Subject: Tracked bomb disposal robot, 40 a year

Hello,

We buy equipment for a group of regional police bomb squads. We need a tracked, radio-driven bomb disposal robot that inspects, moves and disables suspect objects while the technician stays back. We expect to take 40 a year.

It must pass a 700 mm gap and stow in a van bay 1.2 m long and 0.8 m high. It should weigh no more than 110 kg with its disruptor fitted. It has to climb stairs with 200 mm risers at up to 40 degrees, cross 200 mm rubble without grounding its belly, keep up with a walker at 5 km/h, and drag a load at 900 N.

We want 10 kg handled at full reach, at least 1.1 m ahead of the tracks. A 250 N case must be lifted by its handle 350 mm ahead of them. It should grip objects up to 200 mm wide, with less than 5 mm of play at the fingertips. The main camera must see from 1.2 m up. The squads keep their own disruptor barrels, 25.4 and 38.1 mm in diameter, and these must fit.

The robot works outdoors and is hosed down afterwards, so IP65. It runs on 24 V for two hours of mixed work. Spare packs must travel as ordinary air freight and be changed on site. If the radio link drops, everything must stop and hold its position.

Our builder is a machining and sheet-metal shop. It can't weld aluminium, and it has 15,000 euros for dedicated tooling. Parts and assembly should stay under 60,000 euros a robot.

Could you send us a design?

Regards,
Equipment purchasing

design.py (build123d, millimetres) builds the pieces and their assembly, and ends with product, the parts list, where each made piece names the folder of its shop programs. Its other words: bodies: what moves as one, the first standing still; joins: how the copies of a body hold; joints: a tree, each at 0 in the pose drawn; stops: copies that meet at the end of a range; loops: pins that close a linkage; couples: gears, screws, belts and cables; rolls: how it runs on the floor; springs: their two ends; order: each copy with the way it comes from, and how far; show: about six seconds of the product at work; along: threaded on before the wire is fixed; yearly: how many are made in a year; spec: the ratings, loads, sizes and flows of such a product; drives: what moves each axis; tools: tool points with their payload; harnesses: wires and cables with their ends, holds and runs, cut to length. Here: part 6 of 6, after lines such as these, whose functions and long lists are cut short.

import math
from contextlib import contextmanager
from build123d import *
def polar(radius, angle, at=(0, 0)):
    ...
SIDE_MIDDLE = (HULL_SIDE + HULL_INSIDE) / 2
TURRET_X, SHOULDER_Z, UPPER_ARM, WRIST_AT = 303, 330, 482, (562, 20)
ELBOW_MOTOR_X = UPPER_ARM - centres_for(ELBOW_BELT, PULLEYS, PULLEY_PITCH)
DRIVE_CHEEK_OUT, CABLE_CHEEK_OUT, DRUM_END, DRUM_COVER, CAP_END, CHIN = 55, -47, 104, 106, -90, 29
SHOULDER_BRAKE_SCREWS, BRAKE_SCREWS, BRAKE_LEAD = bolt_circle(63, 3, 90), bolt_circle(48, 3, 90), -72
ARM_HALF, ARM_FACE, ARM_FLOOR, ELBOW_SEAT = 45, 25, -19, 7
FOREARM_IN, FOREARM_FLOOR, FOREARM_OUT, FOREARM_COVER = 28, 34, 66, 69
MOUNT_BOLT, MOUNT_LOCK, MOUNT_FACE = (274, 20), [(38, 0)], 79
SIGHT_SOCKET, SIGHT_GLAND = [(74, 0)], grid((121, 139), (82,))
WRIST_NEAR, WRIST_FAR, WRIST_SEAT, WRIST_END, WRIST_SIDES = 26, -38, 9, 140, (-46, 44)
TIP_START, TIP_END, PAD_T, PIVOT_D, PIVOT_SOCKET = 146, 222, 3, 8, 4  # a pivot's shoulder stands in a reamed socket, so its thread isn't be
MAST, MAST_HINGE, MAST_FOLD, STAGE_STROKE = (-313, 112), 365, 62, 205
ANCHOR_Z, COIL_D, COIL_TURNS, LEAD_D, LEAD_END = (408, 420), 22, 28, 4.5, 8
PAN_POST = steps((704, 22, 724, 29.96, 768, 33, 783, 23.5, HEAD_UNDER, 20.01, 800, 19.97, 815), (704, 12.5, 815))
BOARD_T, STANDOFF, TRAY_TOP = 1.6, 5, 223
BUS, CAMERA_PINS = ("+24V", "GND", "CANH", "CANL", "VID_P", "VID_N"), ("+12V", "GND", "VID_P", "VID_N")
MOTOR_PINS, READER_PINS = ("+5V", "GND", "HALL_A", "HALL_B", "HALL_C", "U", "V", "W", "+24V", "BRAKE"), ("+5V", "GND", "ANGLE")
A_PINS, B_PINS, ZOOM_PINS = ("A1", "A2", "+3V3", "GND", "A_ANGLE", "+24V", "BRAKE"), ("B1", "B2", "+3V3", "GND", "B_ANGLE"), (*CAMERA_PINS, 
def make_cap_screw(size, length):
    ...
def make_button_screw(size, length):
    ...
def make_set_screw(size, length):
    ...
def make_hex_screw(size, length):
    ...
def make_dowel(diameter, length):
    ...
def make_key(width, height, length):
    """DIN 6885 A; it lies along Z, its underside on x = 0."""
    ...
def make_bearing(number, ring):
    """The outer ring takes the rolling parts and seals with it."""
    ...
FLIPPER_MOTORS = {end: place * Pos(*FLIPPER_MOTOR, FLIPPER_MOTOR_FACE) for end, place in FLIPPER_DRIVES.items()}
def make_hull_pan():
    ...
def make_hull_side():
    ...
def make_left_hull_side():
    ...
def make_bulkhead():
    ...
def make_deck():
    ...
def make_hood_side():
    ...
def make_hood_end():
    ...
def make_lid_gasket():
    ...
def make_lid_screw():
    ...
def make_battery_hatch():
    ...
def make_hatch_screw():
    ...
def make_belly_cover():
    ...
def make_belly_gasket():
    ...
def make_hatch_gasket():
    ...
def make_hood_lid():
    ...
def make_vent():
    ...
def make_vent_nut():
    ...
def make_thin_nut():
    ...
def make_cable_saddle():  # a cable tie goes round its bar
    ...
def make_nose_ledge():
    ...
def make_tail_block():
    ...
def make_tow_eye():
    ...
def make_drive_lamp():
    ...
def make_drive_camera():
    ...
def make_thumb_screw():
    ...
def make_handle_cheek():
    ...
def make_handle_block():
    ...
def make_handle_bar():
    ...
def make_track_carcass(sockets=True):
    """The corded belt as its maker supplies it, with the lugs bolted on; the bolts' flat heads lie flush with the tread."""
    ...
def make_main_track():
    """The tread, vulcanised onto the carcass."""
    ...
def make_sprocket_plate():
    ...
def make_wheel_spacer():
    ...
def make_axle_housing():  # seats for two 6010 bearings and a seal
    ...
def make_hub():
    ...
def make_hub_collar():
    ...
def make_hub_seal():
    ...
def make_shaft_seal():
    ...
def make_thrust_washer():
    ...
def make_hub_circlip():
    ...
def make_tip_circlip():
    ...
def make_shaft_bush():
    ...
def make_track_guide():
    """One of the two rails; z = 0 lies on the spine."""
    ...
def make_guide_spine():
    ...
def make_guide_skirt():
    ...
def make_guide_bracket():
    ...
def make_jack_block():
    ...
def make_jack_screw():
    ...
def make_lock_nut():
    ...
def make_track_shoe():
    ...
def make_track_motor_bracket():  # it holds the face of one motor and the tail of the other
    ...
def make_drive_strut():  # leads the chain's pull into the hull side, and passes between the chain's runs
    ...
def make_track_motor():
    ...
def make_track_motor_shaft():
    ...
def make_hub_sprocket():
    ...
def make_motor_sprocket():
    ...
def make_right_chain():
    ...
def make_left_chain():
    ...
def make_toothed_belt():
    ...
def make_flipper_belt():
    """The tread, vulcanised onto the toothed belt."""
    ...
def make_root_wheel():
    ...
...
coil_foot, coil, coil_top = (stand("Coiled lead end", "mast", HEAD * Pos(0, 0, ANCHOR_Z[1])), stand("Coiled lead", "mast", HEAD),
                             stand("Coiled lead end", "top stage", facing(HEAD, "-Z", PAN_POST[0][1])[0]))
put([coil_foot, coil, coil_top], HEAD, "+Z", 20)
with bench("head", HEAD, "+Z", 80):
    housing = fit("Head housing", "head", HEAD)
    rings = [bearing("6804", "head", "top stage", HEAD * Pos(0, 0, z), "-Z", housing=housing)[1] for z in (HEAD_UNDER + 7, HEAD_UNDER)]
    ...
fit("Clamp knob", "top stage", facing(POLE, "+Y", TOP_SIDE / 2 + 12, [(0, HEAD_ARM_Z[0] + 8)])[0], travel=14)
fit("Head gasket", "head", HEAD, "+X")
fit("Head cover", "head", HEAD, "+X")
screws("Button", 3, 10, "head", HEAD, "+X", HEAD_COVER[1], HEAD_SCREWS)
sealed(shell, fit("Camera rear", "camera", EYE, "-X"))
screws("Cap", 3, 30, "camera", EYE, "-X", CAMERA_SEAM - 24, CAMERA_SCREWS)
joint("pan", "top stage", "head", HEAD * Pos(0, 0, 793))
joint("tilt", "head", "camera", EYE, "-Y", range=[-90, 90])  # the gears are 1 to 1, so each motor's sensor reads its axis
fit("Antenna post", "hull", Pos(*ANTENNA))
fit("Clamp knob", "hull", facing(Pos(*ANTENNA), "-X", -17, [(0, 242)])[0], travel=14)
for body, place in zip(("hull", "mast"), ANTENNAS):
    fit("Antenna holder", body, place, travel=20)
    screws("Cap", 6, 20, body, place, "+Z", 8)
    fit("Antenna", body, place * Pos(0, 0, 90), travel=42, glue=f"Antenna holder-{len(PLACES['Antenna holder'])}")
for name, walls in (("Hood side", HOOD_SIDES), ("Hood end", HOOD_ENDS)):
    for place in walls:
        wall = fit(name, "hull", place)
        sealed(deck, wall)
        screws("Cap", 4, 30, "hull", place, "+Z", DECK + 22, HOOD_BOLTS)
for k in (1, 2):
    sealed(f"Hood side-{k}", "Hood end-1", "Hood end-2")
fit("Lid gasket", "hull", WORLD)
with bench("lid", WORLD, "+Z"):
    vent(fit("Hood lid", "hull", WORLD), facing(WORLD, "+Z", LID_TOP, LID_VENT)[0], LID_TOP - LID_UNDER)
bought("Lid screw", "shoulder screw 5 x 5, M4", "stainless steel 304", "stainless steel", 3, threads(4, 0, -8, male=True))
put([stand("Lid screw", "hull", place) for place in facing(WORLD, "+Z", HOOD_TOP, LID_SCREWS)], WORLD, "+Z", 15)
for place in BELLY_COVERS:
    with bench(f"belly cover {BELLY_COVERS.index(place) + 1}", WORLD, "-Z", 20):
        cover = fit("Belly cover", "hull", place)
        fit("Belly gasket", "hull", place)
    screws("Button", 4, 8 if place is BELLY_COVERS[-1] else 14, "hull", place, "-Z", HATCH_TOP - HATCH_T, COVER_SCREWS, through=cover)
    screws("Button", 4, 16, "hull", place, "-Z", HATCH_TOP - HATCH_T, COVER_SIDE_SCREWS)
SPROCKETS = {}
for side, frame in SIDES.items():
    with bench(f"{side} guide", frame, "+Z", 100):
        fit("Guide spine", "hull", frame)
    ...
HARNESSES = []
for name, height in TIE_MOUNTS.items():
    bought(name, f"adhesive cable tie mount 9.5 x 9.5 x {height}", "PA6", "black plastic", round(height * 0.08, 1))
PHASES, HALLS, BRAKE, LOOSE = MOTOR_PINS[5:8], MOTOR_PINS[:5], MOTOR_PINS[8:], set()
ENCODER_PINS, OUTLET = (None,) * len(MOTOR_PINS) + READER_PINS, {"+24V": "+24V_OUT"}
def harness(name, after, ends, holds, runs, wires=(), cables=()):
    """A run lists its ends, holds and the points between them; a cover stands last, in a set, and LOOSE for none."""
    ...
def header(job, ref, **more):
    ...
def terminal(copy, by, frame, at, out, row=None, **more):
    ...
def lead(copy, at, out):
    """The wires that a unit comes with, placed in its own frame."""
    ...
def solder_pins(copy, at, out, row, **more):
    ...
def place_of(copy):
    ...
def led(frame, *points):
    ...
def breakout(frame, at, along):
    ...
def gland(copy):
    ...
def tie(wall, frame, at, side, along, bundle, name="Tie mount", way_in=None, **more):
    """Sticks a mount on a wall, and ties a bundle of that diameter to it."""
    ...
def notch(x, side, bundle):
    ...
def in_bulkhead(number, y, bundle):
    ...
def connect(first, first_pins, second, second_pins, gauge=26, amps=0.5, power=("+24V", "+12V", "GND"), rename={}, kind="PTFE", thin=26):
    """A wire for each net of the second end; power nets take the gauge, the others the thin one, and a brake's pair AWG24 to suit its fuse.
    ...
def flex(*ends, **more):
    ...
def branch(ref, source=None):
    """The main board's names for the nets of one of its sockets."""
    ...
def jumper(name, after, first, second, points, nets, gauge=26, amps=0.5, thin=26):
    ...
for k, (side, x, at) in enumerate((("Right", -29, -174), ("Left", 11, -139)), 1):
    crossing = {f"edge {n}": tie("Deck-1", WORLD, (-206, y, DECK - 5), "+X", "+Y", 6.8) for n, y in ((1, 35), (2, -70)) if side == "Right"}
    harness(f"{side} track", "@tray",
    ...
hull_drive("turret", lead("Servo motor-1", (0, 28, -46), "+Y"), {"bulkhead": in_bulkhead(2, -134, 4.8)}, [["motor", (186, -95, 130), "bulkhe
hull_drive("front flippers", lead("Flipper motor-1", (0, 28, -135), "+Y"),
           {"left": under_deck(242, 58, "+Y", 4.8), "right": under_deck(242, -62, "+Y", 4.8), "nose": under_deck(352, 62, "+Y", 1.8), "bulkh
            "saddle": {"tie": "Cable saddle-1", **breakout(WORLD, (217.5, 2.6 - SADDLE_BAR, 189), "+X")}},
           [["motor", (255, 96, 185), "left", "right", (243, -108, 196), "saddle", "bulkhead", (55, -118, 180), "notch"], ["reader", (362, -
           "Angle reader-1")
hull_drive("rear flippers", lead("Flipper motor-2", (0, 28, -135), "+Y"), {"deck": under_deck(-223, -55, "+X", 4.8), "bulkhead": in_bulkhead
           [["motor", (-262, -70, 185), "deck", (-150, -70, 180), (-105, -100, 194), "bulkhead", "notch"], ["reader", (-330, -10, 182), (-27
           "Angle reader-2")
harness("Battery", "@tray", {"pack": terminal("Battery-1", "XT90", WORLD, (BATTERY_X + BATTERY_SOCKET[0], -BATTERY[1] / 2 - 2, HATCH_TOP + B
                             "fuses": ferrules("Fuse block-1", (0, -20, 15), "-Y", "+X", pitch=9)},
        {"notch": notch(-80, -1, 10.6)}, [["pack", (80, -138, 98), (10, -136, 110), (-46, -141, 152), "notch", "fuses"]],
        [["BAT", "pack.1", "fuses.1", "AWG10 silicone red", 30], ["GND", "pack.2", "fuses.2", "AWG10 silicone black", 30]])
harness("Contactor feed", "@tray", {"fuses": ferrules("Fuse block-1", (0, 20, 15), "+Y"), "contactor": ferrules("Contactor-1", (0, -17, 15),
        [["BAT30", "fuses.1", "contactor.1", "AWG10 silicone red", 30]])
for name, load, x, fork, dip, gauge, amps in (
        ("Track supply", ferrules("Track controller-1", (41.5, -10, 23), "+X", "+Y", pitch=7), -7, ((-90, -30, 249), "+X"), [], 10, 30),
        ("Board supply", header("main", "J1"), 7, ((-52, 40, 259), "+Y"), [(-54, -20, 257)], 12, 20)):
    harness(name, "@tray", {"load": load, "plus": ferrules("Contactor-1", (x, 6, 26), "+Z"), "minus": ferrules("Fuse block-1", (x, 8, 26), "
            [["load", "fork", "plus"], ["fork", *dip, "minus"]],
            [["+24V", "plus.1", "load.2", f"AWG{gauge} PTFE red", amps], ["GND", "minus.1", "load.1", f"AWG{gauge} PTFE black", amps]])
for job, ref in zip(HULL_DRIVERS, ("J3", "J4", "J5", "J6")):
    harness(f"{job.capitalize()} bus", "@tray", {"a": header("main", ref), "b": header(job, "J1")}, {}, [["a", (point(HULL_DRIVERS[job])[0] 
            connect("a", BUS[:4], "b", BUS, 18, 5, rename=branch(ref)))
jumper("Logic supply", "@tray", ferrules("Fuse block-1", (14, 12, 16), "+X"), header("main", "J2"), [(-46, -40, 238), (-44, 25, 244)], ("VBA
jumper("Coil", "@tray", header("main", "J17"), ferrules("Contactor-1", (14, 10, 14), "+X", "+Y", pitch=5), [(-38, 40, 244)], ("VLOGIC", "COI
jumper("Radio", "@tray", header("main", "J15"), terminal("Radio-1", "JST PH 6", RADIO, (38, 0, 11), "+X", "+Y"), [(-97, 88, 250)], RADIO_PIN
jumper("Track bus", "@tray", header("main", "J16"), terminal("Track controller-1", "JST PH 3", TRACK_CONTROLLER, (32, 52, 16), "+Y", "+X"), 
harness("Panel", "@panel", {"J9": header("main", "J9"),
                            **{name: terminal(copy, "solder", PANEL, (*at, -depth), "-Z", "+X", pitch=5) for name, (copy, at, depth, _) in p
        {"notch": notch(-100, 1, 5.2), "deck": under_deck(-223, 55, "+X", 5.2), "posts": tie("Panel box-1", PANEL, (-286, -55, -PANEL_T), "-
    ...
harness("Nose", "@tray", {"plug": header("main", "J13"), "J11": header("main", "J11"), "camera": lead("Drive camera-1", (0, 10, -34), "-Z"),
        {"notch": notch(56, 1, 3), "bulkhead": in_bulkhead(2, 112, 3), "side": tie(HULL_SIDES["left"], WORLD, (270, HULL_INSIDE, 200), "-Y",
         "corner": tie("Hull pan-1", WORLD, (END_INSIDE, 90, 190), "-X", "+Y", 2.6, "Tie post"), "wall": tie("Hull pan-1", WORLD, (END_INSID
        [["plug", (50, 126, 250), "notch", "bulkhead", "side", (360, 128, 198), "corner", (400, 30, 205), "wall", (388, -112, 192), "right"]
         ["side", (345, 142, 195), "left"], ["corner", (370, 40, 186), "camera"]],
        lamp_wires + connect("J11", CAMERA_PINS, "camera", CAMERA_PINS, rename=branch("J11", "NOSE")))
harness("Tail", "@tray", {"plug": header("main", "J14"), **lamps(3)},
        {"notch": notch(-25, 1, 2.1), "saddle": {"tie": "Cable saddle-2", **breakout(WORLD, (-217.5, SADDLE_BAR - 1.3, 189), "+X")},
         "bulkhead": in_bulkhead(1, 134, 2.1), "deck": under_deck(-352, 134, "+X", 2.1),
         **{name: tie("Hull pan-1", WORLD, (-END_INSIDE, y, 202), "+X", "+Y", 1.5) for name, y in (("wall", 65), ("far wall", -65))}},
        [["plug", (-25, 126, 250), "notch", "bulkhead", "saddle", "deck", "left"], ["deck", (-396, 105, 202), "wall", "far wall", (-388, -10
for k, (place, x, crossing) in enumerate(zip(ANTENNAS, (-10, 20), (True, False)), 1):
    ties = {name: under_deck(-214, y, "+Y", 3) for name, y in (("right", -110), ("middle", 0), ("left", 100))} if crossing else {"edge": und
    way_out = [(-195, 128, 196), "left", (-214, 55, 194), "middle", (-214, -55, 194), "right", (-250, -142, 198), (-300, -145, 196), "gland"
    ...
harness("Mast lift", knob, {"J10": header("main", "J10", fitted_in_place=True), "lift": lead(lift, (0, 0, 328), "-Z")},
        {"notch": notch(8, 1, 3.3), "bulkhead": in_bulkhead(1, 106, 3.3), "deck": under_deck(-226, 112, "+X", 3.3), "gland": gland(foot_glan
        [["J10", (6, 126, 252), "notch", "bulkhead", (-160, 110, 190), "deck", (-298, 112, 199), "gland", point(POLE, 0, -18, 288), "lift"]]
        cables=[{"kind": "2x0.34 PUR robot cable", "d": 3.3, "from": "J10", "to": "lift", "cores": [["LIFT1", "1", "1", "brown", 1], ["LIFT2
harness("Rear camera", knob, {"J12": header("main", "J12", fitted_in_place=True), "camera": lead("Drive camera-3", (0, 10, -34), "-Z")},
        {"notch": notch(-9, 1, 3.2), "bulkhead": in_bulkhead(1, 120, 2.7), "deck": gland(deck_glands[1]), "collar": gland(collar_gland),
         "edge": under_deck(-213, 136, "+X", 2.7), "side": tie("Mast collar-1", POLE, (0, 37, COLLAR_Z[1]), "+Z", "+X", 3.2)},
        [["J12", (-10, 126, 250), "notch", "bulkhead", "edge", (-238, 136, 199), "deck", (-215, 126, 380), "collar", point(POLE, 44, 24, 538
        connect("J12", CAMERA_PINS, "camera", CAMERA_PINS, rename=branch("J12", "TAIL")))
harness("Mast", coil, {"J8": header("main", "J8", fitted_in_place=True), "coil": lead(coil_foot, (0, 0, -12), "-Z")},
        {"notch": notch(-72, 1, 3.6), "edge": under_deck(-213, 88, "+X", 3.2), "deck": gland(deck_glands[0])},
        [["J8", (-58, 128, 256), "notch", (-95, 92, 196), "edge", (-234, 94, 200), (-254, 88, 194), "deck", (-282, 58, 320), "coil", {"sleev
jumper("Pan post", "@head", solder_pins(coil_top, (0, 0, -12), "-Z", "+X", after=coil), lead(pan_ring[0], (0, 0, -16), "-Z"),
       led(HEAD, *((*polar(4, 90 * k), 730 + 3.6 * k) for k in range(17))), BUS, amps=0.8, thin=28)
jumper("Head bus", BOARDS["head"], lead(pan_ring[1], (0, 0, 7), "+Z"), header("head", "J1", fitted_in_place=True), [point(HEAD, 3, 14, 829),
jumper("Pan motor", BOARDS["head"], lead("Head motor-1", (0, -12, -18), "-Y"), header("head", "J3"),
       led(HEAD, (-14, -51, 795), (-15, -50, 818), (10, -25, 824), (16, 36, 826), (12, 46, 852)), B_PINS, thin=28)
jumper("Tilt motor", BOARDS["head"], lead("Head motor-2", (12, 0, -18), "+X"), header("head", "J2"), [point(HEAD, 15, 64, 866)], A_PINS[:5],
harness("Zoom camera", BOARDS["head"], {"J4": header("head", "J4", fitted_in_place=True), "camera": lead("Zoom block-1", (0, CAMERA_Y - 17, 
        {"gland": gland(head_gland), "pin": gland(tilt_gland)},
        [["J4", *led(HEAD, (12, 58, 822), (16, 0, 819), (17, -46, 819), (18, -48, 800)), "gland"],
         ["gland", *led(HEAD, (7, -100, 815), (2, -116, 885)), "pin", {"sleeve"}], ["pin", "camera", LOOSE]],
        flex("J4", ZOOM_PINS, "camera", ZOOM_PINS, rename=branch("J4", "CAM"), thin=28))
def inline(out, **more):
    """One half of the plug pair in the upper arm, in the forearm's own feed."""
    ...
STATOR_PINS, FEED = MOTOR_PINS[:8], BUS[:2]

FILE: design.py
harness("Shoulder", "Shoulder brake-1",
        {"J7": header("main", "J7"), "J18": header("main", "J18", amps=8.5), "feed": inline("-X"), "J4": header("shoulder", "J4", fitted_in_place=True), "J5": header("shoulder", "J5"), "elbow": header("elbow", "J1"),
         "reader": solder_pins(shoulder_reader, (0, 0, 6), "+Z", "+X"),
         "stator": lead("Shoulder stator-1", (0, -40, 77), "-Y"), "brake": solder_pins("Shoulder brake-1", (*polar(35.5, BRAKE_LEAD), 10), polar(1, BRAKE_LEAD), "+Z")},
        {"tray": tie("Board tray-1", WORLD, (133, 28, TRAY_TOP), "+Z", "+Y", 4.8, "Tie post"), "notch": notch(96, 1, 6.8), "bulkhead": in_bulkhead(2, 134, 6.8),
         "side": tie(HULL_SIDES["left"], WORLD, (250, SIDE_MIDDLE, 168), "-Y", "+X", 6.8, "Tie post"),  # this tie and the next are closed through the hand hole
         "motor": tie("Flipper motor-1", FLIPPER_MOTORS["front"] * Rot(0, 0, 60), (34, 0, -115), "+X", "+Z", 6.8),
         "fork": {"by": grommet, **breakout(TURRET, (0, 0, 226), "+Z")},
         "right": tie("Drive cheek-1", SHOULDER, (0, -65, DRIVE_CHEEK_OUT), "+Z", "+Y", 4.5, after="@shoulder rotor"),
         "left": tie("Cable cheek-1", SHOULDER, (0, -52, CABLE_CHEEK_OUT), "-Z", "+Y", 5), "arm": tie("Upper arm-1", UPPER, (68, 0, -8), "-Z", "+X", 4.7, after=BOARDS["elbow"])},
        [["J7", (92, 126, 260), "notch", "bulkhead", "side", (290, 120, 152), "motor"], ["J18", (104, 128, 256), "notch"],
         ["motor", *led(TURRET, (2, 30, 142), (0, 0, 165)), "fork", LOOSE], ["fork", point(TURRET, 0, -45, 243), "right", "stator"],
         ["J4", (122, -118, 242), (134, -80, 250), "tray", (130, 100, 250), (110, 132, 246), "notch"], ["J5", (122, 0, 252), "tray"],
         ["right", *led(SHOULDER, (9, -52, 68), (*polar(42, BRAKE_LEAD), 83)), "brake"],
         ["fork", point(TURRET, 0, 36, 246), "left"], ["left", *led(SHOULDER, (0, -22, -70), (0, 0, -50), (12, 0, -18), (32, 0, -17)), "arm", LOOSE],
         ["arm", "elbow"], ["arm", *led(UPPER, (90, 4, -6), (104, 22, 22)), "feed"],
         ["left", *led(SHOULDER, (-32, -15, -62), (-26, 24, -64)), "reader"]],
        flex("J7", BUS, "elbow", BUS, 18, 5, rename=branch("J7", "ARM")) + flex("J18", FEED, "feed", FEED, 18, 7.7, rename=branch("J18"))
        + flex("J4", MOTOR_PINS, "stator", STATOR_PINS, 18, 5, PHASES) + flex("J4", MOTOR_PINS, "brake", BRAKE, rename=OUTLET) + flex("J5", READER_PINS, "reader", READER_PINS))
harness("Elbow motor", BOARDS["elbow"], {"motor": lead("Servo motor-2", (28, 0, -46), "+X"), "J4": header("elbow", "J4"), "J5": header("elbow", "J5")}, {},
        [["motor", point(UPPER, 234, -4, 14), "J4"], ["motor", *led(UPPER, (215, 2, 26), (150, 0, 18)), "J5"]],
        connect("J4", MOTOR_PINS, "motor", MOTOR_PINS, 18, 5, PHASES, OUTLET) + connect("motor", ENCODER_PINS, "J5", READER_PINS))
harness("Elbow", "@forearm", {"J3": header("elbow", "J3"), "feed": inline("+X", mates="Shoulder.feed"), "J1": header("wrist", "J1", amps=8.5)},
        {"wall": tie("Upper arm-1", UPPER, (318, 37, 19), "-Y", "+X", 3.6), "post": tie("Upper arm-1", UPPER, (431.5, 0, -ARM_FACE), "-Z", "+X", 3.6, "Tie post"),
         "forearm": tie(forearm, FORE, (42, 3, FOREARM_FLOOR), "+Z", "+X", 3.6, "Tie post"),
         **{name: tie(forearm, FORE, (*at, FOREARM_FLOOR), "+Z", "+X", 3.6) for name, at in (("waist", (165, 18)), ("block", (290, 35)))}},
        [["J3", *led(UPPER, (240, 26, 6), (ELBOW_MOTOR_X, 32.5, 22)), "wall", *led(UPPER, (339, 10, -22), (375, 0, -44)), "post"],
         ["post", *led(UPPER, (UPPER_ARM - 16, 0, -49), (UPPER_ARM, 0, -32), (UPPER_ARM, 0, 36)), "forearm", LOOSE], ["forearm", "waist", "block", "J1"],
         ["feed", *led(UPPER, (235, 28, 26), (ELBOW_MOTOR_X, 32.5, 27)), "wall"]],
        flex("feed", FEED, "J1", BUS, 18, 7.7) + flex("J3", (None, None, *BUS[2:]), "J1", BUS))
harness("Wrist", "@claw", {"J3": header("wrist", "J3", fitted_in_place=True), "J4": header("wrist", "J4", fitted_in_place=True), "claw": header("claw", "J1", fitted_in_place=True),
                           "stator": lead("Wrist stator-1", (27.5, 0, -35), "+X"), "brake": solder_pins("Wrist brake-1", (*polar(28, 65), 6), polar(1, 65), "+Z")},
        {"forearm": tie(forearm, FORE, (524, WRIST_AT[1], FOREARM_FLOOR), "+Z", "+X", 4.9, "Tie post"), "post": tie("Wrist housing-1", WRIST, (40, -30, WRIST_FAR), "-Z", "+X", 4.9, "Tie post")},
        [["J4", "forearm"], ["forearm", *led(WRIST, (0, 0, 36), (0, 0, -54), (14, -16, -64)), "post", LOOSE],
         ["post", *led(WRIST, (64, -30, -44), (62, -8, -34), (45, 0, -35.2)), "stator"], ["J3", "forearm"],
         ["post", point(WRIST, 60, -24, -65), "claw"], ["post", *led(WRIST, (54, -35, -53), (40, -37.5, -48)), "brake"]],
        flex("J3", BUS, "claw", BUS, 22, 3, rename=OUTLET) + flex("J4", MOTOR_PINS, "stator", STATOR_PINS, 20, 4, PHASES) + flex("J4", MOTOR_PINS, "brake", BRAKE, rename=OUTLET))
jumper("Wrist angle", "@forearm", lead(wrist_reader, (0, 0, 6), "+Z"), header("wrist", "J5"), led(FORE, (505, 34, 58), (425, 30, 61)), READER_PINS, amps=0.1)
jumper("Roll motor", "@claw", lead(roll_motor[0], (0, -15, -58), "-Y"), header("claw", "J2"), led(WRIST, (100, 14, -36), (104, 8, -58)), A_PINS, amps=1.6, thin=28)
jumper("Grip feed", "@claw", lead(ring[0], (0, 0, -16), "-Z"), header("claw", "J3"), led(WRIST, (57, -14, -16), (76, -14, -28), (101, -9, -36), (104, -7, -58)), ("B1", "B2"), amps=1.3)
jumper("Grip motor", ring[1], lead(ring[1], (0, 0, 7), "+Z"), solder_pins(grip_motor[0], (0, 0, -67), "-Z", "+Y", after="@palm"), [], ("B1", "B2"), amps=1.3)
harness("Claw camera", "@claw camera", {"J4": header("claw", "J4", fitted_in_place=True), "camera": lead("Drive camera-2", (0, 0, -34), "-Z")}, {"gland": gland(wrist_gland)},
        [["J4", *led(WRIST, (66, 25, -60), (58, 27, -26), (55, 24, 6)), "gland"], ["gland", *led(WRIST, (50, 76, 8), (32, 73, -14)), "camera", {"sleeve"}]],
        connect("J4", CAMERA_PINS, "camera", CAMERA_PINS, rename=branch("J4", "CAM")))

# Tool mount
harness("Sight socket", "@forearm", {"J2": header("wrist", "J2"), "socket": lead(sight_socket, (0, 0, -9), "-Z")}, {},
        [["J2", *led(FORE, (335, 36, 42), (318, 34, 48)), "socket"]], connect("J2", BUS, "socket", BUS, 24, rename={"+24V": "+24V_J2"}))
harness("Sight", "Mount bolt-1", {"plug": terminal(sight_socket, "M12 8", place_of(sight_socket), (0, 0, 13), "+Z", "+X", fitted_in_place=True),
                                  "sight": lead("Sight module-1", (120, *SIGHT_GLAND[0]), "-X")},
        {"plate": tie("Mount plate-1", MOUNT, (-5, 45, MOUNT_FACE), "+Z", "+Y", 3.7), "gland": gland(sight_glands[0])},
        [["plug", *led(MOUNT, (50, 2, 145), (8, 12, 105)), "plate", point(MOUNT, -6, 100, 83), "gland", "sight", {"sleeve"}]], connect("plug", BUS, "sight", BUS, 24, thin=24))
LIGHTS = {f"laser {k}": f"Aiming laser-{k}" for k in range(1, 5)} | {"lamp": "Mount lamp-1"}
harness("Lasers", "@sight", {"sight": lead("Sight module-1", (120, *SIGHT_GLAND[1]), "-X"), **{name: solder_pins(copy, (0, 0, -10), "-Z", "+Y") for name, copy in LIGHTS.items()}},
        {"gland": gland(sight_glands[1]), "plate": tie("Mount plate-1", MOUNT, (66, 62, MOUNT_FACE), "+Z", "+Y", 4.2), "middle": tie("Mount plate-1", MOUNT, (90, 16, MOUNT_FACE), "+Z", "+X", 4, "Tie post")},
        [["sight", "gland", *led(MOUNT, (4, 128, 104), (40, 98, 100)), "plate", point(MOUNT, 68, 30, 92), "middle", "lamp", {"grey sleeve"}], ["middle", "laser 2", {"grey sleeve"}],
         ["middle", "laser 3", {"grey sleeve"}], ["middle", *led(MOUNT, (116, -20, 88), (116, -70, 88), (106, -92, 100)), "laser 1", {"grey sleeve"}],
         ["plate", *led(MOUNT, (54, 44, 88), (48, 72, 92), (90, 90, 108)), "laser 4", {"grey sleeve"}]],
        [[net, f"sight.{2 * k + pin}", f"{name}.{pin}", f"AWG28 PTFE {colour}", 0.2]
         for k, name in enumerate(LIGHTS) for pin, (net, colour) in enumerate(((f"LIGHT{k + 1}", "red"), ("GND", "black")), 1)])

if __name__ == "__main__":
    assembly = Compound(children=[
        *copies("Hull pan", make_hull_pan()),  # Hull pan
        *copies("Nose ledge", make_nose_ledge()),  # Nose ledge
        *copies("Tail block", make_tail_block()),  # Tail block
        *copies("Handle bar", make_handle_bar()),  # Handle bar
        *copies("Handle cheek", make_handle_cheek()),  # Handle cheek
        *copies("Handle block", make_handle_block()),  # Handle block
        *copies("Hull side", make_hull_side()),  # Hull side
        *copies("Cable saddle", make_cable_saddle()),  # Cable saddle
        *copies("Axle housing", make_axle_housing()),  # Axle housing
        *copies("Hub", make_hub()),  # Hub
        *copies("Hub collar", make_hub_collar()),  # Hub collar
        *copies("Left hull side", make_left_hull_side()),  # Left hull side
        *copies("Bulkhead", make_bulkhead()),  # Bulkhead
        *copies("Track motor bracket", make_track_motor_bracket()),  # Track motor bracket
        *copies("Drive strut", make_drive_strut()),  # Drive strut
        *copies("Flipper bracket", make_flipper_bracket()),  # Flipper bracket
        *copies("Flipper pinion", make_flipper_pinion()),  # Flipper pinion
        *copies("Flipper gear", make_flipper_gear()),  # Flipper gear
        *copies("Code disc", make_code_disc()),  # Code disc
        *copies("Pinion bracket", make_pinion_bracket()),  # Pinion bracket
        *copies("Flipper shaft", make_flipper_shaft()),  # Flipper shaft
        *copies("Deck", make_deck()),  # Deck
        *copies("Joint pulley", make_joint_pulley()),  # Joint pulley
        *copies("Slew housing", make_slew_housing()),  # Slew housing
        *copies("Turret disc", make_turret_disc()),  # Turret disc
        *copies("Turret motor plate", make_turret_motor_plate()),  # Turret motor plate
        *copies("Stay", make_stay()),  # Stay
        *copies("Mast foot", make_mast_foot()),  # Mast foot
        *copies("Mast cheek", make_mast_cheek()),  # Mast cheek
        *copies("Antenna foot", make_antenna_foot()),  # Antenna foot
        *copies("Board tray", make_board_tray()),  # Board tray
        *copies("Main board", make_main_board()),  # Main board
        *copies("Servo driver", make_servo_driver()),  # Servo driver
        *copies("Battery hatch", make_battery_hatch()),  # Battery hatch
        *copies("Hatch gasket", make_hatch_gasket()),  # Hatch gasket
        *copies("Battery strap", make_battery_strap()),  # Battery strap
        *copies("Battery pad", make_battery_pad()),  # Battery pad
        *copies("Panel box", make_panel_box()),  # Panel box
        *copies("Wire tube", make_wire_tube()),  # Wire tube
        *copies("Turret saddle", make_turret_saddle()),  # Turret saddle
        *copies("Upper arm", make_upper_arm()),  # Upper arm
        *copies("Trunnion", make_trunnion()),  # Trunnion
        *copies("Drive cheek", make_drive_cheek()),  # Drive cheek
        *copies("Shoulder spigot", make_shoulder_spigot()),  # Shoulder spigot
        *copies("Cable cheek", make_cable_cheek()),  # Cable cheek
        *copies("Shoulder shaft", make_shoulder_shaft()),  # Shoulder shaft
        *copies("Motor drum", make_motor_drum()),  # Motor drum
        *copies("Wrist housing", make_wrist_housing()),  # Wrist housing
        *copies("Wrist hub", make_wrist_hub()),  # Wrist hub
        *copies("Slip ring bracket", make_slip_ring_bracket()),  # Slip ring bracket
        *copies("Brake plate", make_brake_plate()),  # Brake plate
        *copies("Twin driver", make_twin_driver()),  # Twin driver
        *copies("Forearm", make_forearm()),  # Forearm
        *copies("Wrist tube", make_wrist_tube()),  # Wrist tube
        *copies("Roll plate", make_roll_plate()),  # Roll plate
        *copies("Roll spindle", make_roll_spindle()),  # Roll spindle
        *copies("Roll nose", make_roll_nose()),  # Roll nose
        *copies("Palm", make_palm()),  # Palm
        *copies("Grip nut", make_grip_nut()),  # Grip nut
        *copies("Slip ring carrier", make_slip_ring_carrier()),  # Slip ring carrier
        *copies("Finger", make_finger()),  # Finger
        *copies("Finger link", make_finger_link()),  # Finger link
        *copies("Finger tip", make_finger_tip()),  # Finger tip
        *copies("Finger pad", make_finger_pad()),  # Finger pad
        *copies("Drum cover", make_drum_cover()),  # Drum cover
        *copies("Cable drum", make_cable_drum()),  # Cable drum
        *copies("Arm gasket", make_arm_gasket()),  # Arm gasket
        *copies("Arm cover", make_arm_cover()),  # Arm cover
        *copies("Belt gasket", make_belt_gasket()),  # Belt gasket
        *copies("Belt cover", make_belt_cover()),  # Belt cover
        *copies("Camera bracket", make_camera_bracket()),  # Camera bracket
        *copies("Wrist gasket", make_wrist_gasket()),  # Wrist gasket
        *copies("Wrist cover", make_wrist_cover()),  # Wrist cover
        *copies("Forearm gasket", make_forearm_gasket()),  # Forearm gasket
        *copies("Forearm cover", make_forearm_cover()),  # Forearm cover
        *copies("Mount plate", make_mount_plate()),  # Mount plate
        *copies("Red barrel clamp", make_red_barrel_clamp()),  # Red barrel clamp
        *copies("Gold barrel clamp", make_gold_barrel_clamp()),  # Gold barrel clamp
        *copies("Laser bar", make_laser_bar()),  # Laser bar
        *copies("Gold laser holder", make_laser_holder()),  # Gold laser holder
        *copies("Red laser holder", make_laser_holder()),  # Red laser holder
        *copies("Sight post", make_sight_post()),  # Sight post
        *copies("Sight housing", make_sight_housing()),  # Sight housing
        *copies("Sight lid", make_sight_lid()),  # Sight lid
        *copies("Mast plug", make_mast_plug()),  # Mast plug
        *copies("Middle guide", make_middle_guide()),  # Middle guide
        *copies("Slide pad", make_slide_pad()),  # Slide pad
        *copies("Top guide", make_top_guide()),  # Top guide
        *copies("Top tube", make_top_tube()),  # Top tube
        *copies("Middle tube", make_middle_tube()),  # Middle tube
        *copies("Middle cap", make_middle_cap()),  # Middle cap
        *copies("Outer tube", make_outer_tube()),  # Outer tube
        *copies("Lead anchor", make_lead_anchor()),  # Lead anchor
        *copies("Mast collar", make_mast_collar()),  # Mast collar
        *copies("Outer cap", make_outer_cap()),  # Outer cap
        *copies("Head housing", make_head_housing()),  # Head housing
        *copies("Head gear", make_head_gear()),  # Head gear
        *copies("Pan post", make_pan_post()),  # Pan post
        *copies("Slip ring driver", make_slip_ring_driver()),  # Slip ring driver
        *copies("Camera front", make_camera_front()),  # Camera front
        *copies("Tilt shaft", make_tilt_shaft()),  # Tilt shaft
        *copies("Tilt arm", make_tilt_arm()),  # Tilt arm
        *copies("Tilt pin", make_tilt_pin()),  # Tilt pin
        *copies("Head motor plate", make_head_motor_plate()),  # Head motor plate
        *copies("Head pinion", make_head_pinion()),  # Head pinion
        *copies("Head arm", make_head_arm()),  # Head arm
        *copies("Head gasket", make_head_gasket()),  # Head gasket
        *copies("Head cover", make_head_cover()),  # Head cover
        *copies("Camera rear", make_camera_rear()),  # Camera rear
        *copies("Antenna post", make_antenna_post()),  # Antenna post
        *copies("Antenna holder", make_antenna_holder()),  # Antenna holder
        *copies("Hood side", make_hood_side()),  # Hood side
        *copies("Hood end", make_hood_end()),  # Hood end
        *copies("Lid gasket", make_lid_gasket()),  # Lid gasket
        *copies("Hood lid", make_hood_lid()),  # Hood lid
        *copies("Belly cover", make_belly_cover()),  # Belly cover
        *copies("Belly gasket", make_belly_gasket()),  # Belly gasket
        *copies("Guide spine", make_guide_spine()),  # Guide spine
        *copies("Track guide", make_track_guide()),  # Track guide
        *copies("Guide bracket", make_guide_bracket()),  # Guide bracket
        *copies("Jack block", make_jack_block()),  # Jack block
        *copies("Track shoe", make_track_shoe()),  # Track shoe
        *copies("Sprocket plate", make_sprocket_plate()),  # Sprocket plate
        *copies("Wheel spacer", make_wheel_spacer()),  # Wheel spacer
        *copies("Main track", make_main_track()),  # Main track
        *copies("Guide skirt", make_guide_skirt()),  # Guide skirt
        *copies("Root wheel", make_root_wheel()),  # Root wheel
        *copies("Flange ring", make_flange_ring()),  # Flange ring
        *copies("Flipper belt", make_flipper_belt()),  # Flipper belt
        *copies("Tip wheel", make_tip_wheel()),  # Tip wheel
        *copies("Tip axle", make_tip_axle()),  # Tip axle
        *copies("Flipper plate", make_flipper_plate()),  # Flipper plate
        *copies("Flipper washer", make_flipper_washer()),  # Flipper washer
        *copies("Mirrored flipper plate", make_mirrored_flipper_plate()),  # Mirrored flipper plate
        *copies("Tow eye", make_tow_eye()),  # Tow eye
        *copies("Drive lamp", make_drive_lamp()),  # Drive lamp
        *copies("Thin nut", make_thin_nut()),  # Thin nut
        *copies("Vent", make_vent()),  # Vent
        *copies("Vent nut", make_vent_nut()),  # Vent nut
        *copies("Drive camera", make_drive_camera()),  # Drive camera
        *copies("Bearing 6010 outer", make_bearing("6010", "outer")),  # Bearing 6010 outer
        *copies("Bearing 6010 inner", make_bearing("6010", "inner")),  # Bearing 6010 inner
        *copies("Hub seal", make_hub_seal()),  # Hub seal
        *copies("Hub circlip", make_hub_circlip()),  # Hub circlip
        *copies("Shaft bush", make_shaft_bush()),  # Shaft bush
        *copies("Key 8x7x16", make_key(8, 7, 16)),  # Key 8x7x16
        *copies("Hub sprocket", make_hub_sprocket()),  # Hub sprocket
        *copies("Track motor", make_track_motor()),  # Track motor
        *copies("Track motor shaft", make_track_motor_shaft()),  # Track motor shaft
        *copies("Key 6x6x16", make_key(6, 6, 16)),  # Key 6x6x16
        *copies("Motor sprocket", make_motor_sprocket()),  # Motor sprocket
        *copies("Right chain", make_right_chain()),  # Right chain
        *copies("Left chain", make_left_chain()),  # Left chain
        *copies("Bracket bush", make_bracket_bush()),  # Bracket bush
        *copies("Angle reader", make_angle_reader()),  # Angle reader
        *copies("Flipper motor", make_flipper_motor()),  # Flipper motor
        *copies("Flipper motor shaft", make_flipper_motor_shaft()),  # Flipper motor shaft
        *copies("Key 6x6x28", make_key(6, 6, 28)),  # Key 6x6x28
        *copies("Slip clutch", make_slip_clutch()),  # Slip clutch
        *copies("Slip clutch hub", make_slip_clutch_hub()),  # Slip clutch hub
        *copies("Angle ring", make_angle_ring()),  # Angle ring
        *copies("Outboard bush", make_outboard_bush()),  # Outboard bush
        *copies("Shaft seal", make_shaft_seal()),  # Shaft seal
        *copies("Clutch pin", make_clutch_pin()),  # Clutch pin
        *copies("Arm reducer", make_arm_reducer()),  # Arm reducer
        *copies("Arm reducer output", make_arm_reducer_output()),  # Arm reducer output
        *copies("Arm reducer input", make_arm_reducer_input()),  # Arm reducer input
        *copies("Dowel 5x12", make_dowel(5, 12)),  # Dowel 5x12
        *copies("Bearing RA13008 outer", make_bearing("RA13008", "outer")),  # Bearing RA13008 outer
        *copies("Bearing RA13008 inner", make_bearing("RA13008", "inner")),  # Bearing RA13008 inner
        *copies("Motor spacer", make_motor_spacer()),  # Motor spacer
        *copies("Servo motor", make_servo_motor()),  # Servo motor
        *copies("Servo motor shaft", make_servo_motor_shaft()),  # Servo motor shaft
        *copies("Motor pulley", make_motor_pulley()),  # Motor pulley
        *copies("Turret belt", make_turret_belt()),  # Turret belt
        *copies("Cable gland", make_cable_gland()),  # Cable gland
        *copies("Thin cable gland", make_thin_cable_gland()),  # Thin cable gland
        *copies("Standoff", make_standoff()),  # Standoff
        *copies("Track controller", make_track_controller()),  # Track controller
        *copies("Radio", make_radio()),  # Radio
        *copies("Contactor", make_contactor()),  # Contactor
        *copies("Fuse block", make_fuse_block()),  # Fuse block
        *copies("Battery", make_battery()),  # Battery
        *copies("Strap nut", make_strap_nut()),  # Strap nut
        *copies("Hatch screw", make_hatch_screw()),  # Hatch screw
        *copies("Red post", make_red_post()),  # Red post
        *copies("Black post", make_black_post()),  # Black post
        *copies("Power switch", make_power_switch()),  # Power switch
        *copies("Power knob", make_power_knob()),  # Power knob
        *copies("Key switch", make_key_switch()),  # Key switch
        *copies("Charge socket", make_charge_socket()),  # Charge socket
        *copies("Panel nut", make_panel_nut()),  # Panel nut
        *copies("Split grommet", make_split_grommet()),  # Split grommet
        *copies("Elbow belt", make_elbow_belt()),  # Elbow belt
        *copies("Arm bumper", make_arm_bumper()),  # Arm bumper
        *copies("Bearing 6801 outer", make_bearing("6801", "outer")),  # Bearing 6801 outer
        *copies("Bearing 6801 inner", make_bearing("6801", "inner")),  # Bearing 6801 inner
        *copies("Bearing RA9008 outer", make_bearing("RA9008", "outer")),  # Bearing RA9008 outer
        *copies("Bearing RA9008 inner", make_bearing("RA9008", "inner")),  # Bearing RA9008 inner
        *copies("Flexspline", make_flexspline()),  # Flexspline
        *copies("Circular spline", make_circular_spline()),  # Circular spline
        *copies("Bearing 6810 outer", make_bearing("6810", "outer")),  # Bearing 6810 outer
        *copies("Bearing 6810 inner", make_bearing("6810", "inner")),  # Bearing 6810 inner
        *copies("Shoulder rotor", make_shoulder_rotor()),  # Shoulder rotor
        *copies("Key 5x5x16", make_key(5, 5, 16)),  # Key 5x5x16
        *copies("Wave generator", make_wave_generator()),  # Wave generator
        *copies("Shoulder stator", make_shoulder_stator()),  # Shoulder stator
        *copies("Shoulder brake", make_shoulder_brake()),  # Shoulder brake
        *copies("Shoulder brake disc", make_shoulder_brake_disc()),  # Shoulder brake disc
        *copies("Wrist stator", make_wrist_stator()),  # Wrist stator
        *copies("Wrist reducer", make_wrist_reducer()),  # Wrist reducer
        *copies("Wrist reducer output", make_wrist_reducer_output()),  # Wrist reducer output
        *copies("Wrist reducer input", make_wrist_reducer_input()),  # Wrist reducer input
        *copies("Wrist rotor", make_wrist_rotor()),  # Wrist rotor
        *copies("Wrist angle ring", make_wrist_angle_ring()),  # Wrist angle ring
        *copies("Wrist brake", make_wrist_brake()),  # Wrist brake
        *copies("Wrist brake disc", make_wrist_brake_disc()),  # Wrist brake disc
        *copies("Roll motor", make_roll_motor()),  # Roll motor
        *copies("Roll motor shaft", make_roll_motor_shaft()),  # Roll motor shaft
        *copies("Roll pinion", make_roll_pinion()),  # Roll pinion
        *copies("Bearing 6807 outer", make_bearing("6807", "outer")),  # Bearing 6807 outer
        *copies("Bearing 6807 inner", make_bearing("6807", "inner")),  # Bearing 6807 inner
        *copies("Bearing 6808 outer", make_bearing("6808", "outer")),  # Bearing 6808 outer
        *copies("Bearing 6808 inner", make_bearing("6808", "inner")),  # Bearing 6808 inner
        *copies("Pinion bush", make_pinion_bush()),  # Pinion bush
        *copies("Grip motor", make_grip_motor()),  # Grip motor
        *copies("Grip screw", make_grip_screw()),  # Grip screw
        *copies("Slip ring", make_slip_ring()),  # Slip ring
        *copies("Slip ring rotor", make_slip_ring_rotor()),  # Slip ring rotor
        *copies("Finger pivot", make_finger_pivot()),  # Finger pivot
        *copies("Sight socket", make_sight_socket()),  # Sight socket
        *copies("Mount lamp", make_mount_lamp()),  # Mount lamp
        *copies("Aiming laser", make_aiming_laser()),  # Aiming laser
        *copies("Sight window", make_sight_window()),  # Sight window
        *copies("Sight module", make_sight_module()),  # Sight module
        *copies("Mount bolt", make_mount_bolt()),  # Mount bolt
        *copies("Barrel", make_barrel()),  # Barrel
        *copies("Lift actuator", make_lift_actuator()),  # Lift actuator
        *copies("Lift screw", make_lift_screw()),  # Lift screw
        *copies("Lift carrier", make_lift_carrier()),  # Lift carrier
        *copies("Lift sleeve", make_lift_sleeve()),  # Lift sleeve
        *copies("Lift nut", make_lift_nut()),  # Lift nut
        *copies("Thumb screw", make_thumb_screw()),  # Thumb screw
        *copies("Mast pivot", make_mast_pivot()),  # Mast pivot
        *copies("Fold knob", make_fold_knob()),  # Fold knob
        *copies("Coiled lead end", make_coiled_lead_end()),  # Coiled lead end
        *copies("Coiled lead", make_coiled_lead()),  # Coiled lead
        *copies("Bearing 6804 outer", make_bearing("6804", "outer")),  # Bearing 6804 outer
        *copies("Bearing 6804 inner", make_bearing("6804", "inner")),  # Bearing 6804 inner
        *copies("Camera window", make_camera_window()),  # Camera window
        *copies("Zoom block", make_zoom_block()),  # Zoom block
        *copies("Small cable gland", make_small_cable_gland()),  # Small cable gland
        *copies("Head motor", make_head_motor()),  # Head motor
        *copies("Head motor shaft", make_head_motor_shaft()),  # Head motor shaft
        *copies("Clamp knob", make_clamp_knob()),  # Clamp knob
        *copies("Antenna", make_antenna()),  # Antenna
        *copies("Lid screw", make_lid_screw()),  # Lid screw
        *copies("Jack screw", make_jack_screw()),  # Jack screw
        *copies("Lock nut", make_lock_nut()),  # Lock nut
        *copies("Dowel 10x40", make_dowel(10, 40)),  # Dowel 10x40
        *copies("Track carcass", make_track_carcass()),  # Track carcass
        *copies("Toothed belt", make_toothed_belt()),  # Toothed belt
        *copies("Bearing 6004 outer", make_bearing("6004", "outer")),  # Bearing 6004 outer
        *copies("Bearing 6004 inner", make_bearing("6004", "inner")),  # Bearing 6004 inner
        *copies("Tip circlip", make_tip_circlip()),  # Tip circlip
        *copies("Thrust washer", make_thrust_washer()),  # Thrust washer
        *copies("Tie mount", make_tie_mount()),  # Tie mount
        *copies("Tie post", make_tie_post()),  # Tie post
        *copies("Button screw M3x10", make_button_screw(3, 10)),  # Button screw M3x10
        *copies("Button screw M3x12", make_button_screw(3, 12)),  # Button screw M3x12
        *copies("Button screw M3x14", make_button_screw(3, 14)),  # Button screw M3x14
        *copies("Button screw M3x16", make_button_screw(3, 16)),  # Button screw M3x16
        *copies("Button screw M3x25", make_button_screw(3, 25)),  # Button screw M3x25
        *copies("Button screw M3x30", make_button_screw(3, 30)),  # Button screw M3x30
        *copies("Button screw M3x35", make_button_screw(3, 35)),  # Button screw M3x35
        *copies("Button screw M3x5", make_button_screw(3, 5)),  # Button screw M3x5
        *copies("Button screw M3x8", make_button_screw(3, 8)),  # Button screw M3x8
        *copies("Button screw M4x10", make_button_screw(4, 10)),  # Button screw M4x10
        *copies("Button screw M4x12", make_button_screw(4, 12)),  # Button screw M4x12
        *copies("Button screw M4x14", make_button_screw(4, 14)),  # Button screw M4x14
        *copies("Button screw M4x16", make_button_screw(4, 16)),  # Button screw M4x16
        *copies("Button screw M4x40", make_button_screw(4, 40)),  # Button screw M4x40
        *copies("Button screw M4x6", make_button_screw(4, 6)),  # Button screw M4x6
        *copies("Button screw M4x8", make_button_screw(4, 8)),  # Button screw M4x8
        *copies("Button screw M5x16", make_button_screw(5, 16)),  # Button screw M5x16
        *copies("Button screw M6x12", make_button_screw(6, 12)),  # Button screw M6x12
        *copies("Button screw M6x16", make_button_screw(6, 16)),  # Button screw M6x16
        *copies("Button screw M6x20", make_button_screw(6, 20)),  # Button screw M6x20
        *copies("Button screw M6x25", make_button_screw(6, 25)),  # Button screw M6x25
        *copies("Button screw M6x30", make_button_screw(6, 30)),  # Button screw M6x30
        *copies("Button screw M6x8", make_button_screw(6, 8)),  # Button screw M6x8
        *copies("Button screw M8x20", make_button_screw(8, 20)),  # Button screw M8x20
        *copies("Cap screw M10x25", make_cap_screw(10, 25)),  # Cap screw M10x25
        *copies("Cap screw M3x14", make_cap_screw(3, 14)),  # Cap screw M3x14
        *copies("Cap screw M3x16", make_cap_screw(3, 16)),  # Cap screw M3x16
        *copies("Cap screw M3x20", make_cap_screw(3, 20)),  # Cap screw M3x20
        *copies("Cap screw M3x30", make_cap_screw(3, 30)),  # Cap screw M3x30
        *copies("Cap screw M3x40", make_cap_screw(3, 40)),  # Cap screw M3x40
        *copies("Cap screw M3x8", make_cap_screw(3, 8)),  # Cap screw M3x8
        *copies("Cap screw M4x12", make_cap_screw(4, 12)),  # Cap screw M4x12
        *copies("Cap screw M4x16", make_cap_screw(4, 16)),  # Cap screw M4x16
        *copies("Cap screw M4x20", make_cap_screw(4, 20)),  # Cap screw M4x20
        *copies("Cap screw M4x25", make_cap_screw(4, 25)),  # Cap screw M4x25
        *copies("Cap screw M4x30", make_cap_screw(4, 30)),  # Cap screw M4x30
        *copies("Cap screw M5x14", make_cap_screw(5, 14)),  # Cap screw M5x14
        *copies("Cap screw M5x20", make_cap_screw(5, 20)),  # Cap screw M5x20
        *copies("Cap screw M5x25", make_cap_screw(5, 25)),  # Cap screw M5x25
        *copies("Cap screw M5x70", make_cap_screw(5, 70)),  # Cap screw M5x70
        *copies("Cap screw M6x16", make_cap_screw(6, 16)),  # Cap screw M6x16
        *copies("Cap screw M6x20", make_cap_screw(6, 20)),  # Cap screw M6x20
        *copies("Cap screw M6x25", make_cap_screw(6, 25)),  # Cap screw M6x25
        *copies("Cap screw M6x30", make_cap_screw(6, 30)),  # Cap screw M6x30
        *copies("Cap screw M6x75", make_cap_screw(6, 75)),  # Cap screw M6x75
        *copies("Cap screw M8x20", make_cap_screw(8, 20)),  # Cap screw M8x20
        *copies("Cap screw M8x45", make_cap_screw(8, 45)),  # Cap screw M8x45
        *copies("Hex screw M6x20", make_hex_screw(6, 20)),  # Hex screw M6x20
        *copies("Set screw M3x3", make_set_screw(3, 3)),  # Set screw M3x3
        *copies("Set screw M3x4", make_set_screw(3, 4)),  # Set screw M3x4
        *copies("Set screw M4x6", make_set_screw(4, 6)),  # Set screw M4x6
        *copies("Set screw M5x6", make_set_screw(5, 6)),  # Set screw M5x6
        *copies("Set screw M5x8", make_set_screw(5, 8)),  # Set screw M5x8
        *copies("Set screw M6x10", make_set_screw(6, 10)),  # Set screw M6x10
        *copies("Set screw M6x20", make_set_screw(6, 20)),  # Set screw M6x20
    ])

product = {
    "name": "Tracked bomb disposal robot",
    "yearly": 40,
    "pieces": PIECES,
    "bodies": BODIES,
    "joins": JOINS,
    "joints": JOINTS,
    "stops": STOPS,
    "loops": LOOPS,
    "couples": COUPLES,
    "drives": DRIVES,
    "tools": [{"on": "Palm-1", "at": point(CLAW, (TIP_START + TIP_END) / 2, 0, 0), "payload_kg": 10}],
    "rolls": {"along": [1, 0, 0], "wheels": [[f"{side} track", sprocket] for side, sprocket in SPROCKETS.items()]},  # the sprockets roll inside the tracks
    "springs": [{"copy": coil, "from": ["mast", point(HEAD, 0, 0, ANCHOR_Z[1])], "to": ["top stage", point(HEAD, 0, 0, PAN_POST[0][1])]}],  # a coiled cable
    "harnesses": HARNESSES,
    "order": ORDER[0],
    "show": [
        {"move": {"roll": 400, "front flippers": 45, "rear flippers": -125, "mast lift": STAGE_STROKE}, "seconds": 2},
        {"move": {"shoulder": -42, "elbow": 32, "wrist": 20, "grip": 5000, "tilt": -25}, "seconds": 1.5},
        {"move": {"grip": 1500}, "seconds": 0.7},
        {"move": {"shoulder": 5, "elbow": 15, "wrist": 65, "claw roll": 90, "turret": -50, "pan": -30, "tilt": 0}, "seconds": 1.8},
        {"move": {"roll": 0, "turret": 0, "pan": 0}, "seconds": 1.5},
    ],
    "spec": {
        "grams": 107000 + 3000,
        "size": [None, 610, None], "volts": 24, "ip": 65, "run_hours": 2,
        "loads": [{"on": "Palm-1", "newtons": 250, "way": [0, 0, -1]}, {"on": "Tow eye-2", "newtons": 900, "way": [-1, 0, 0]}],
    },
}
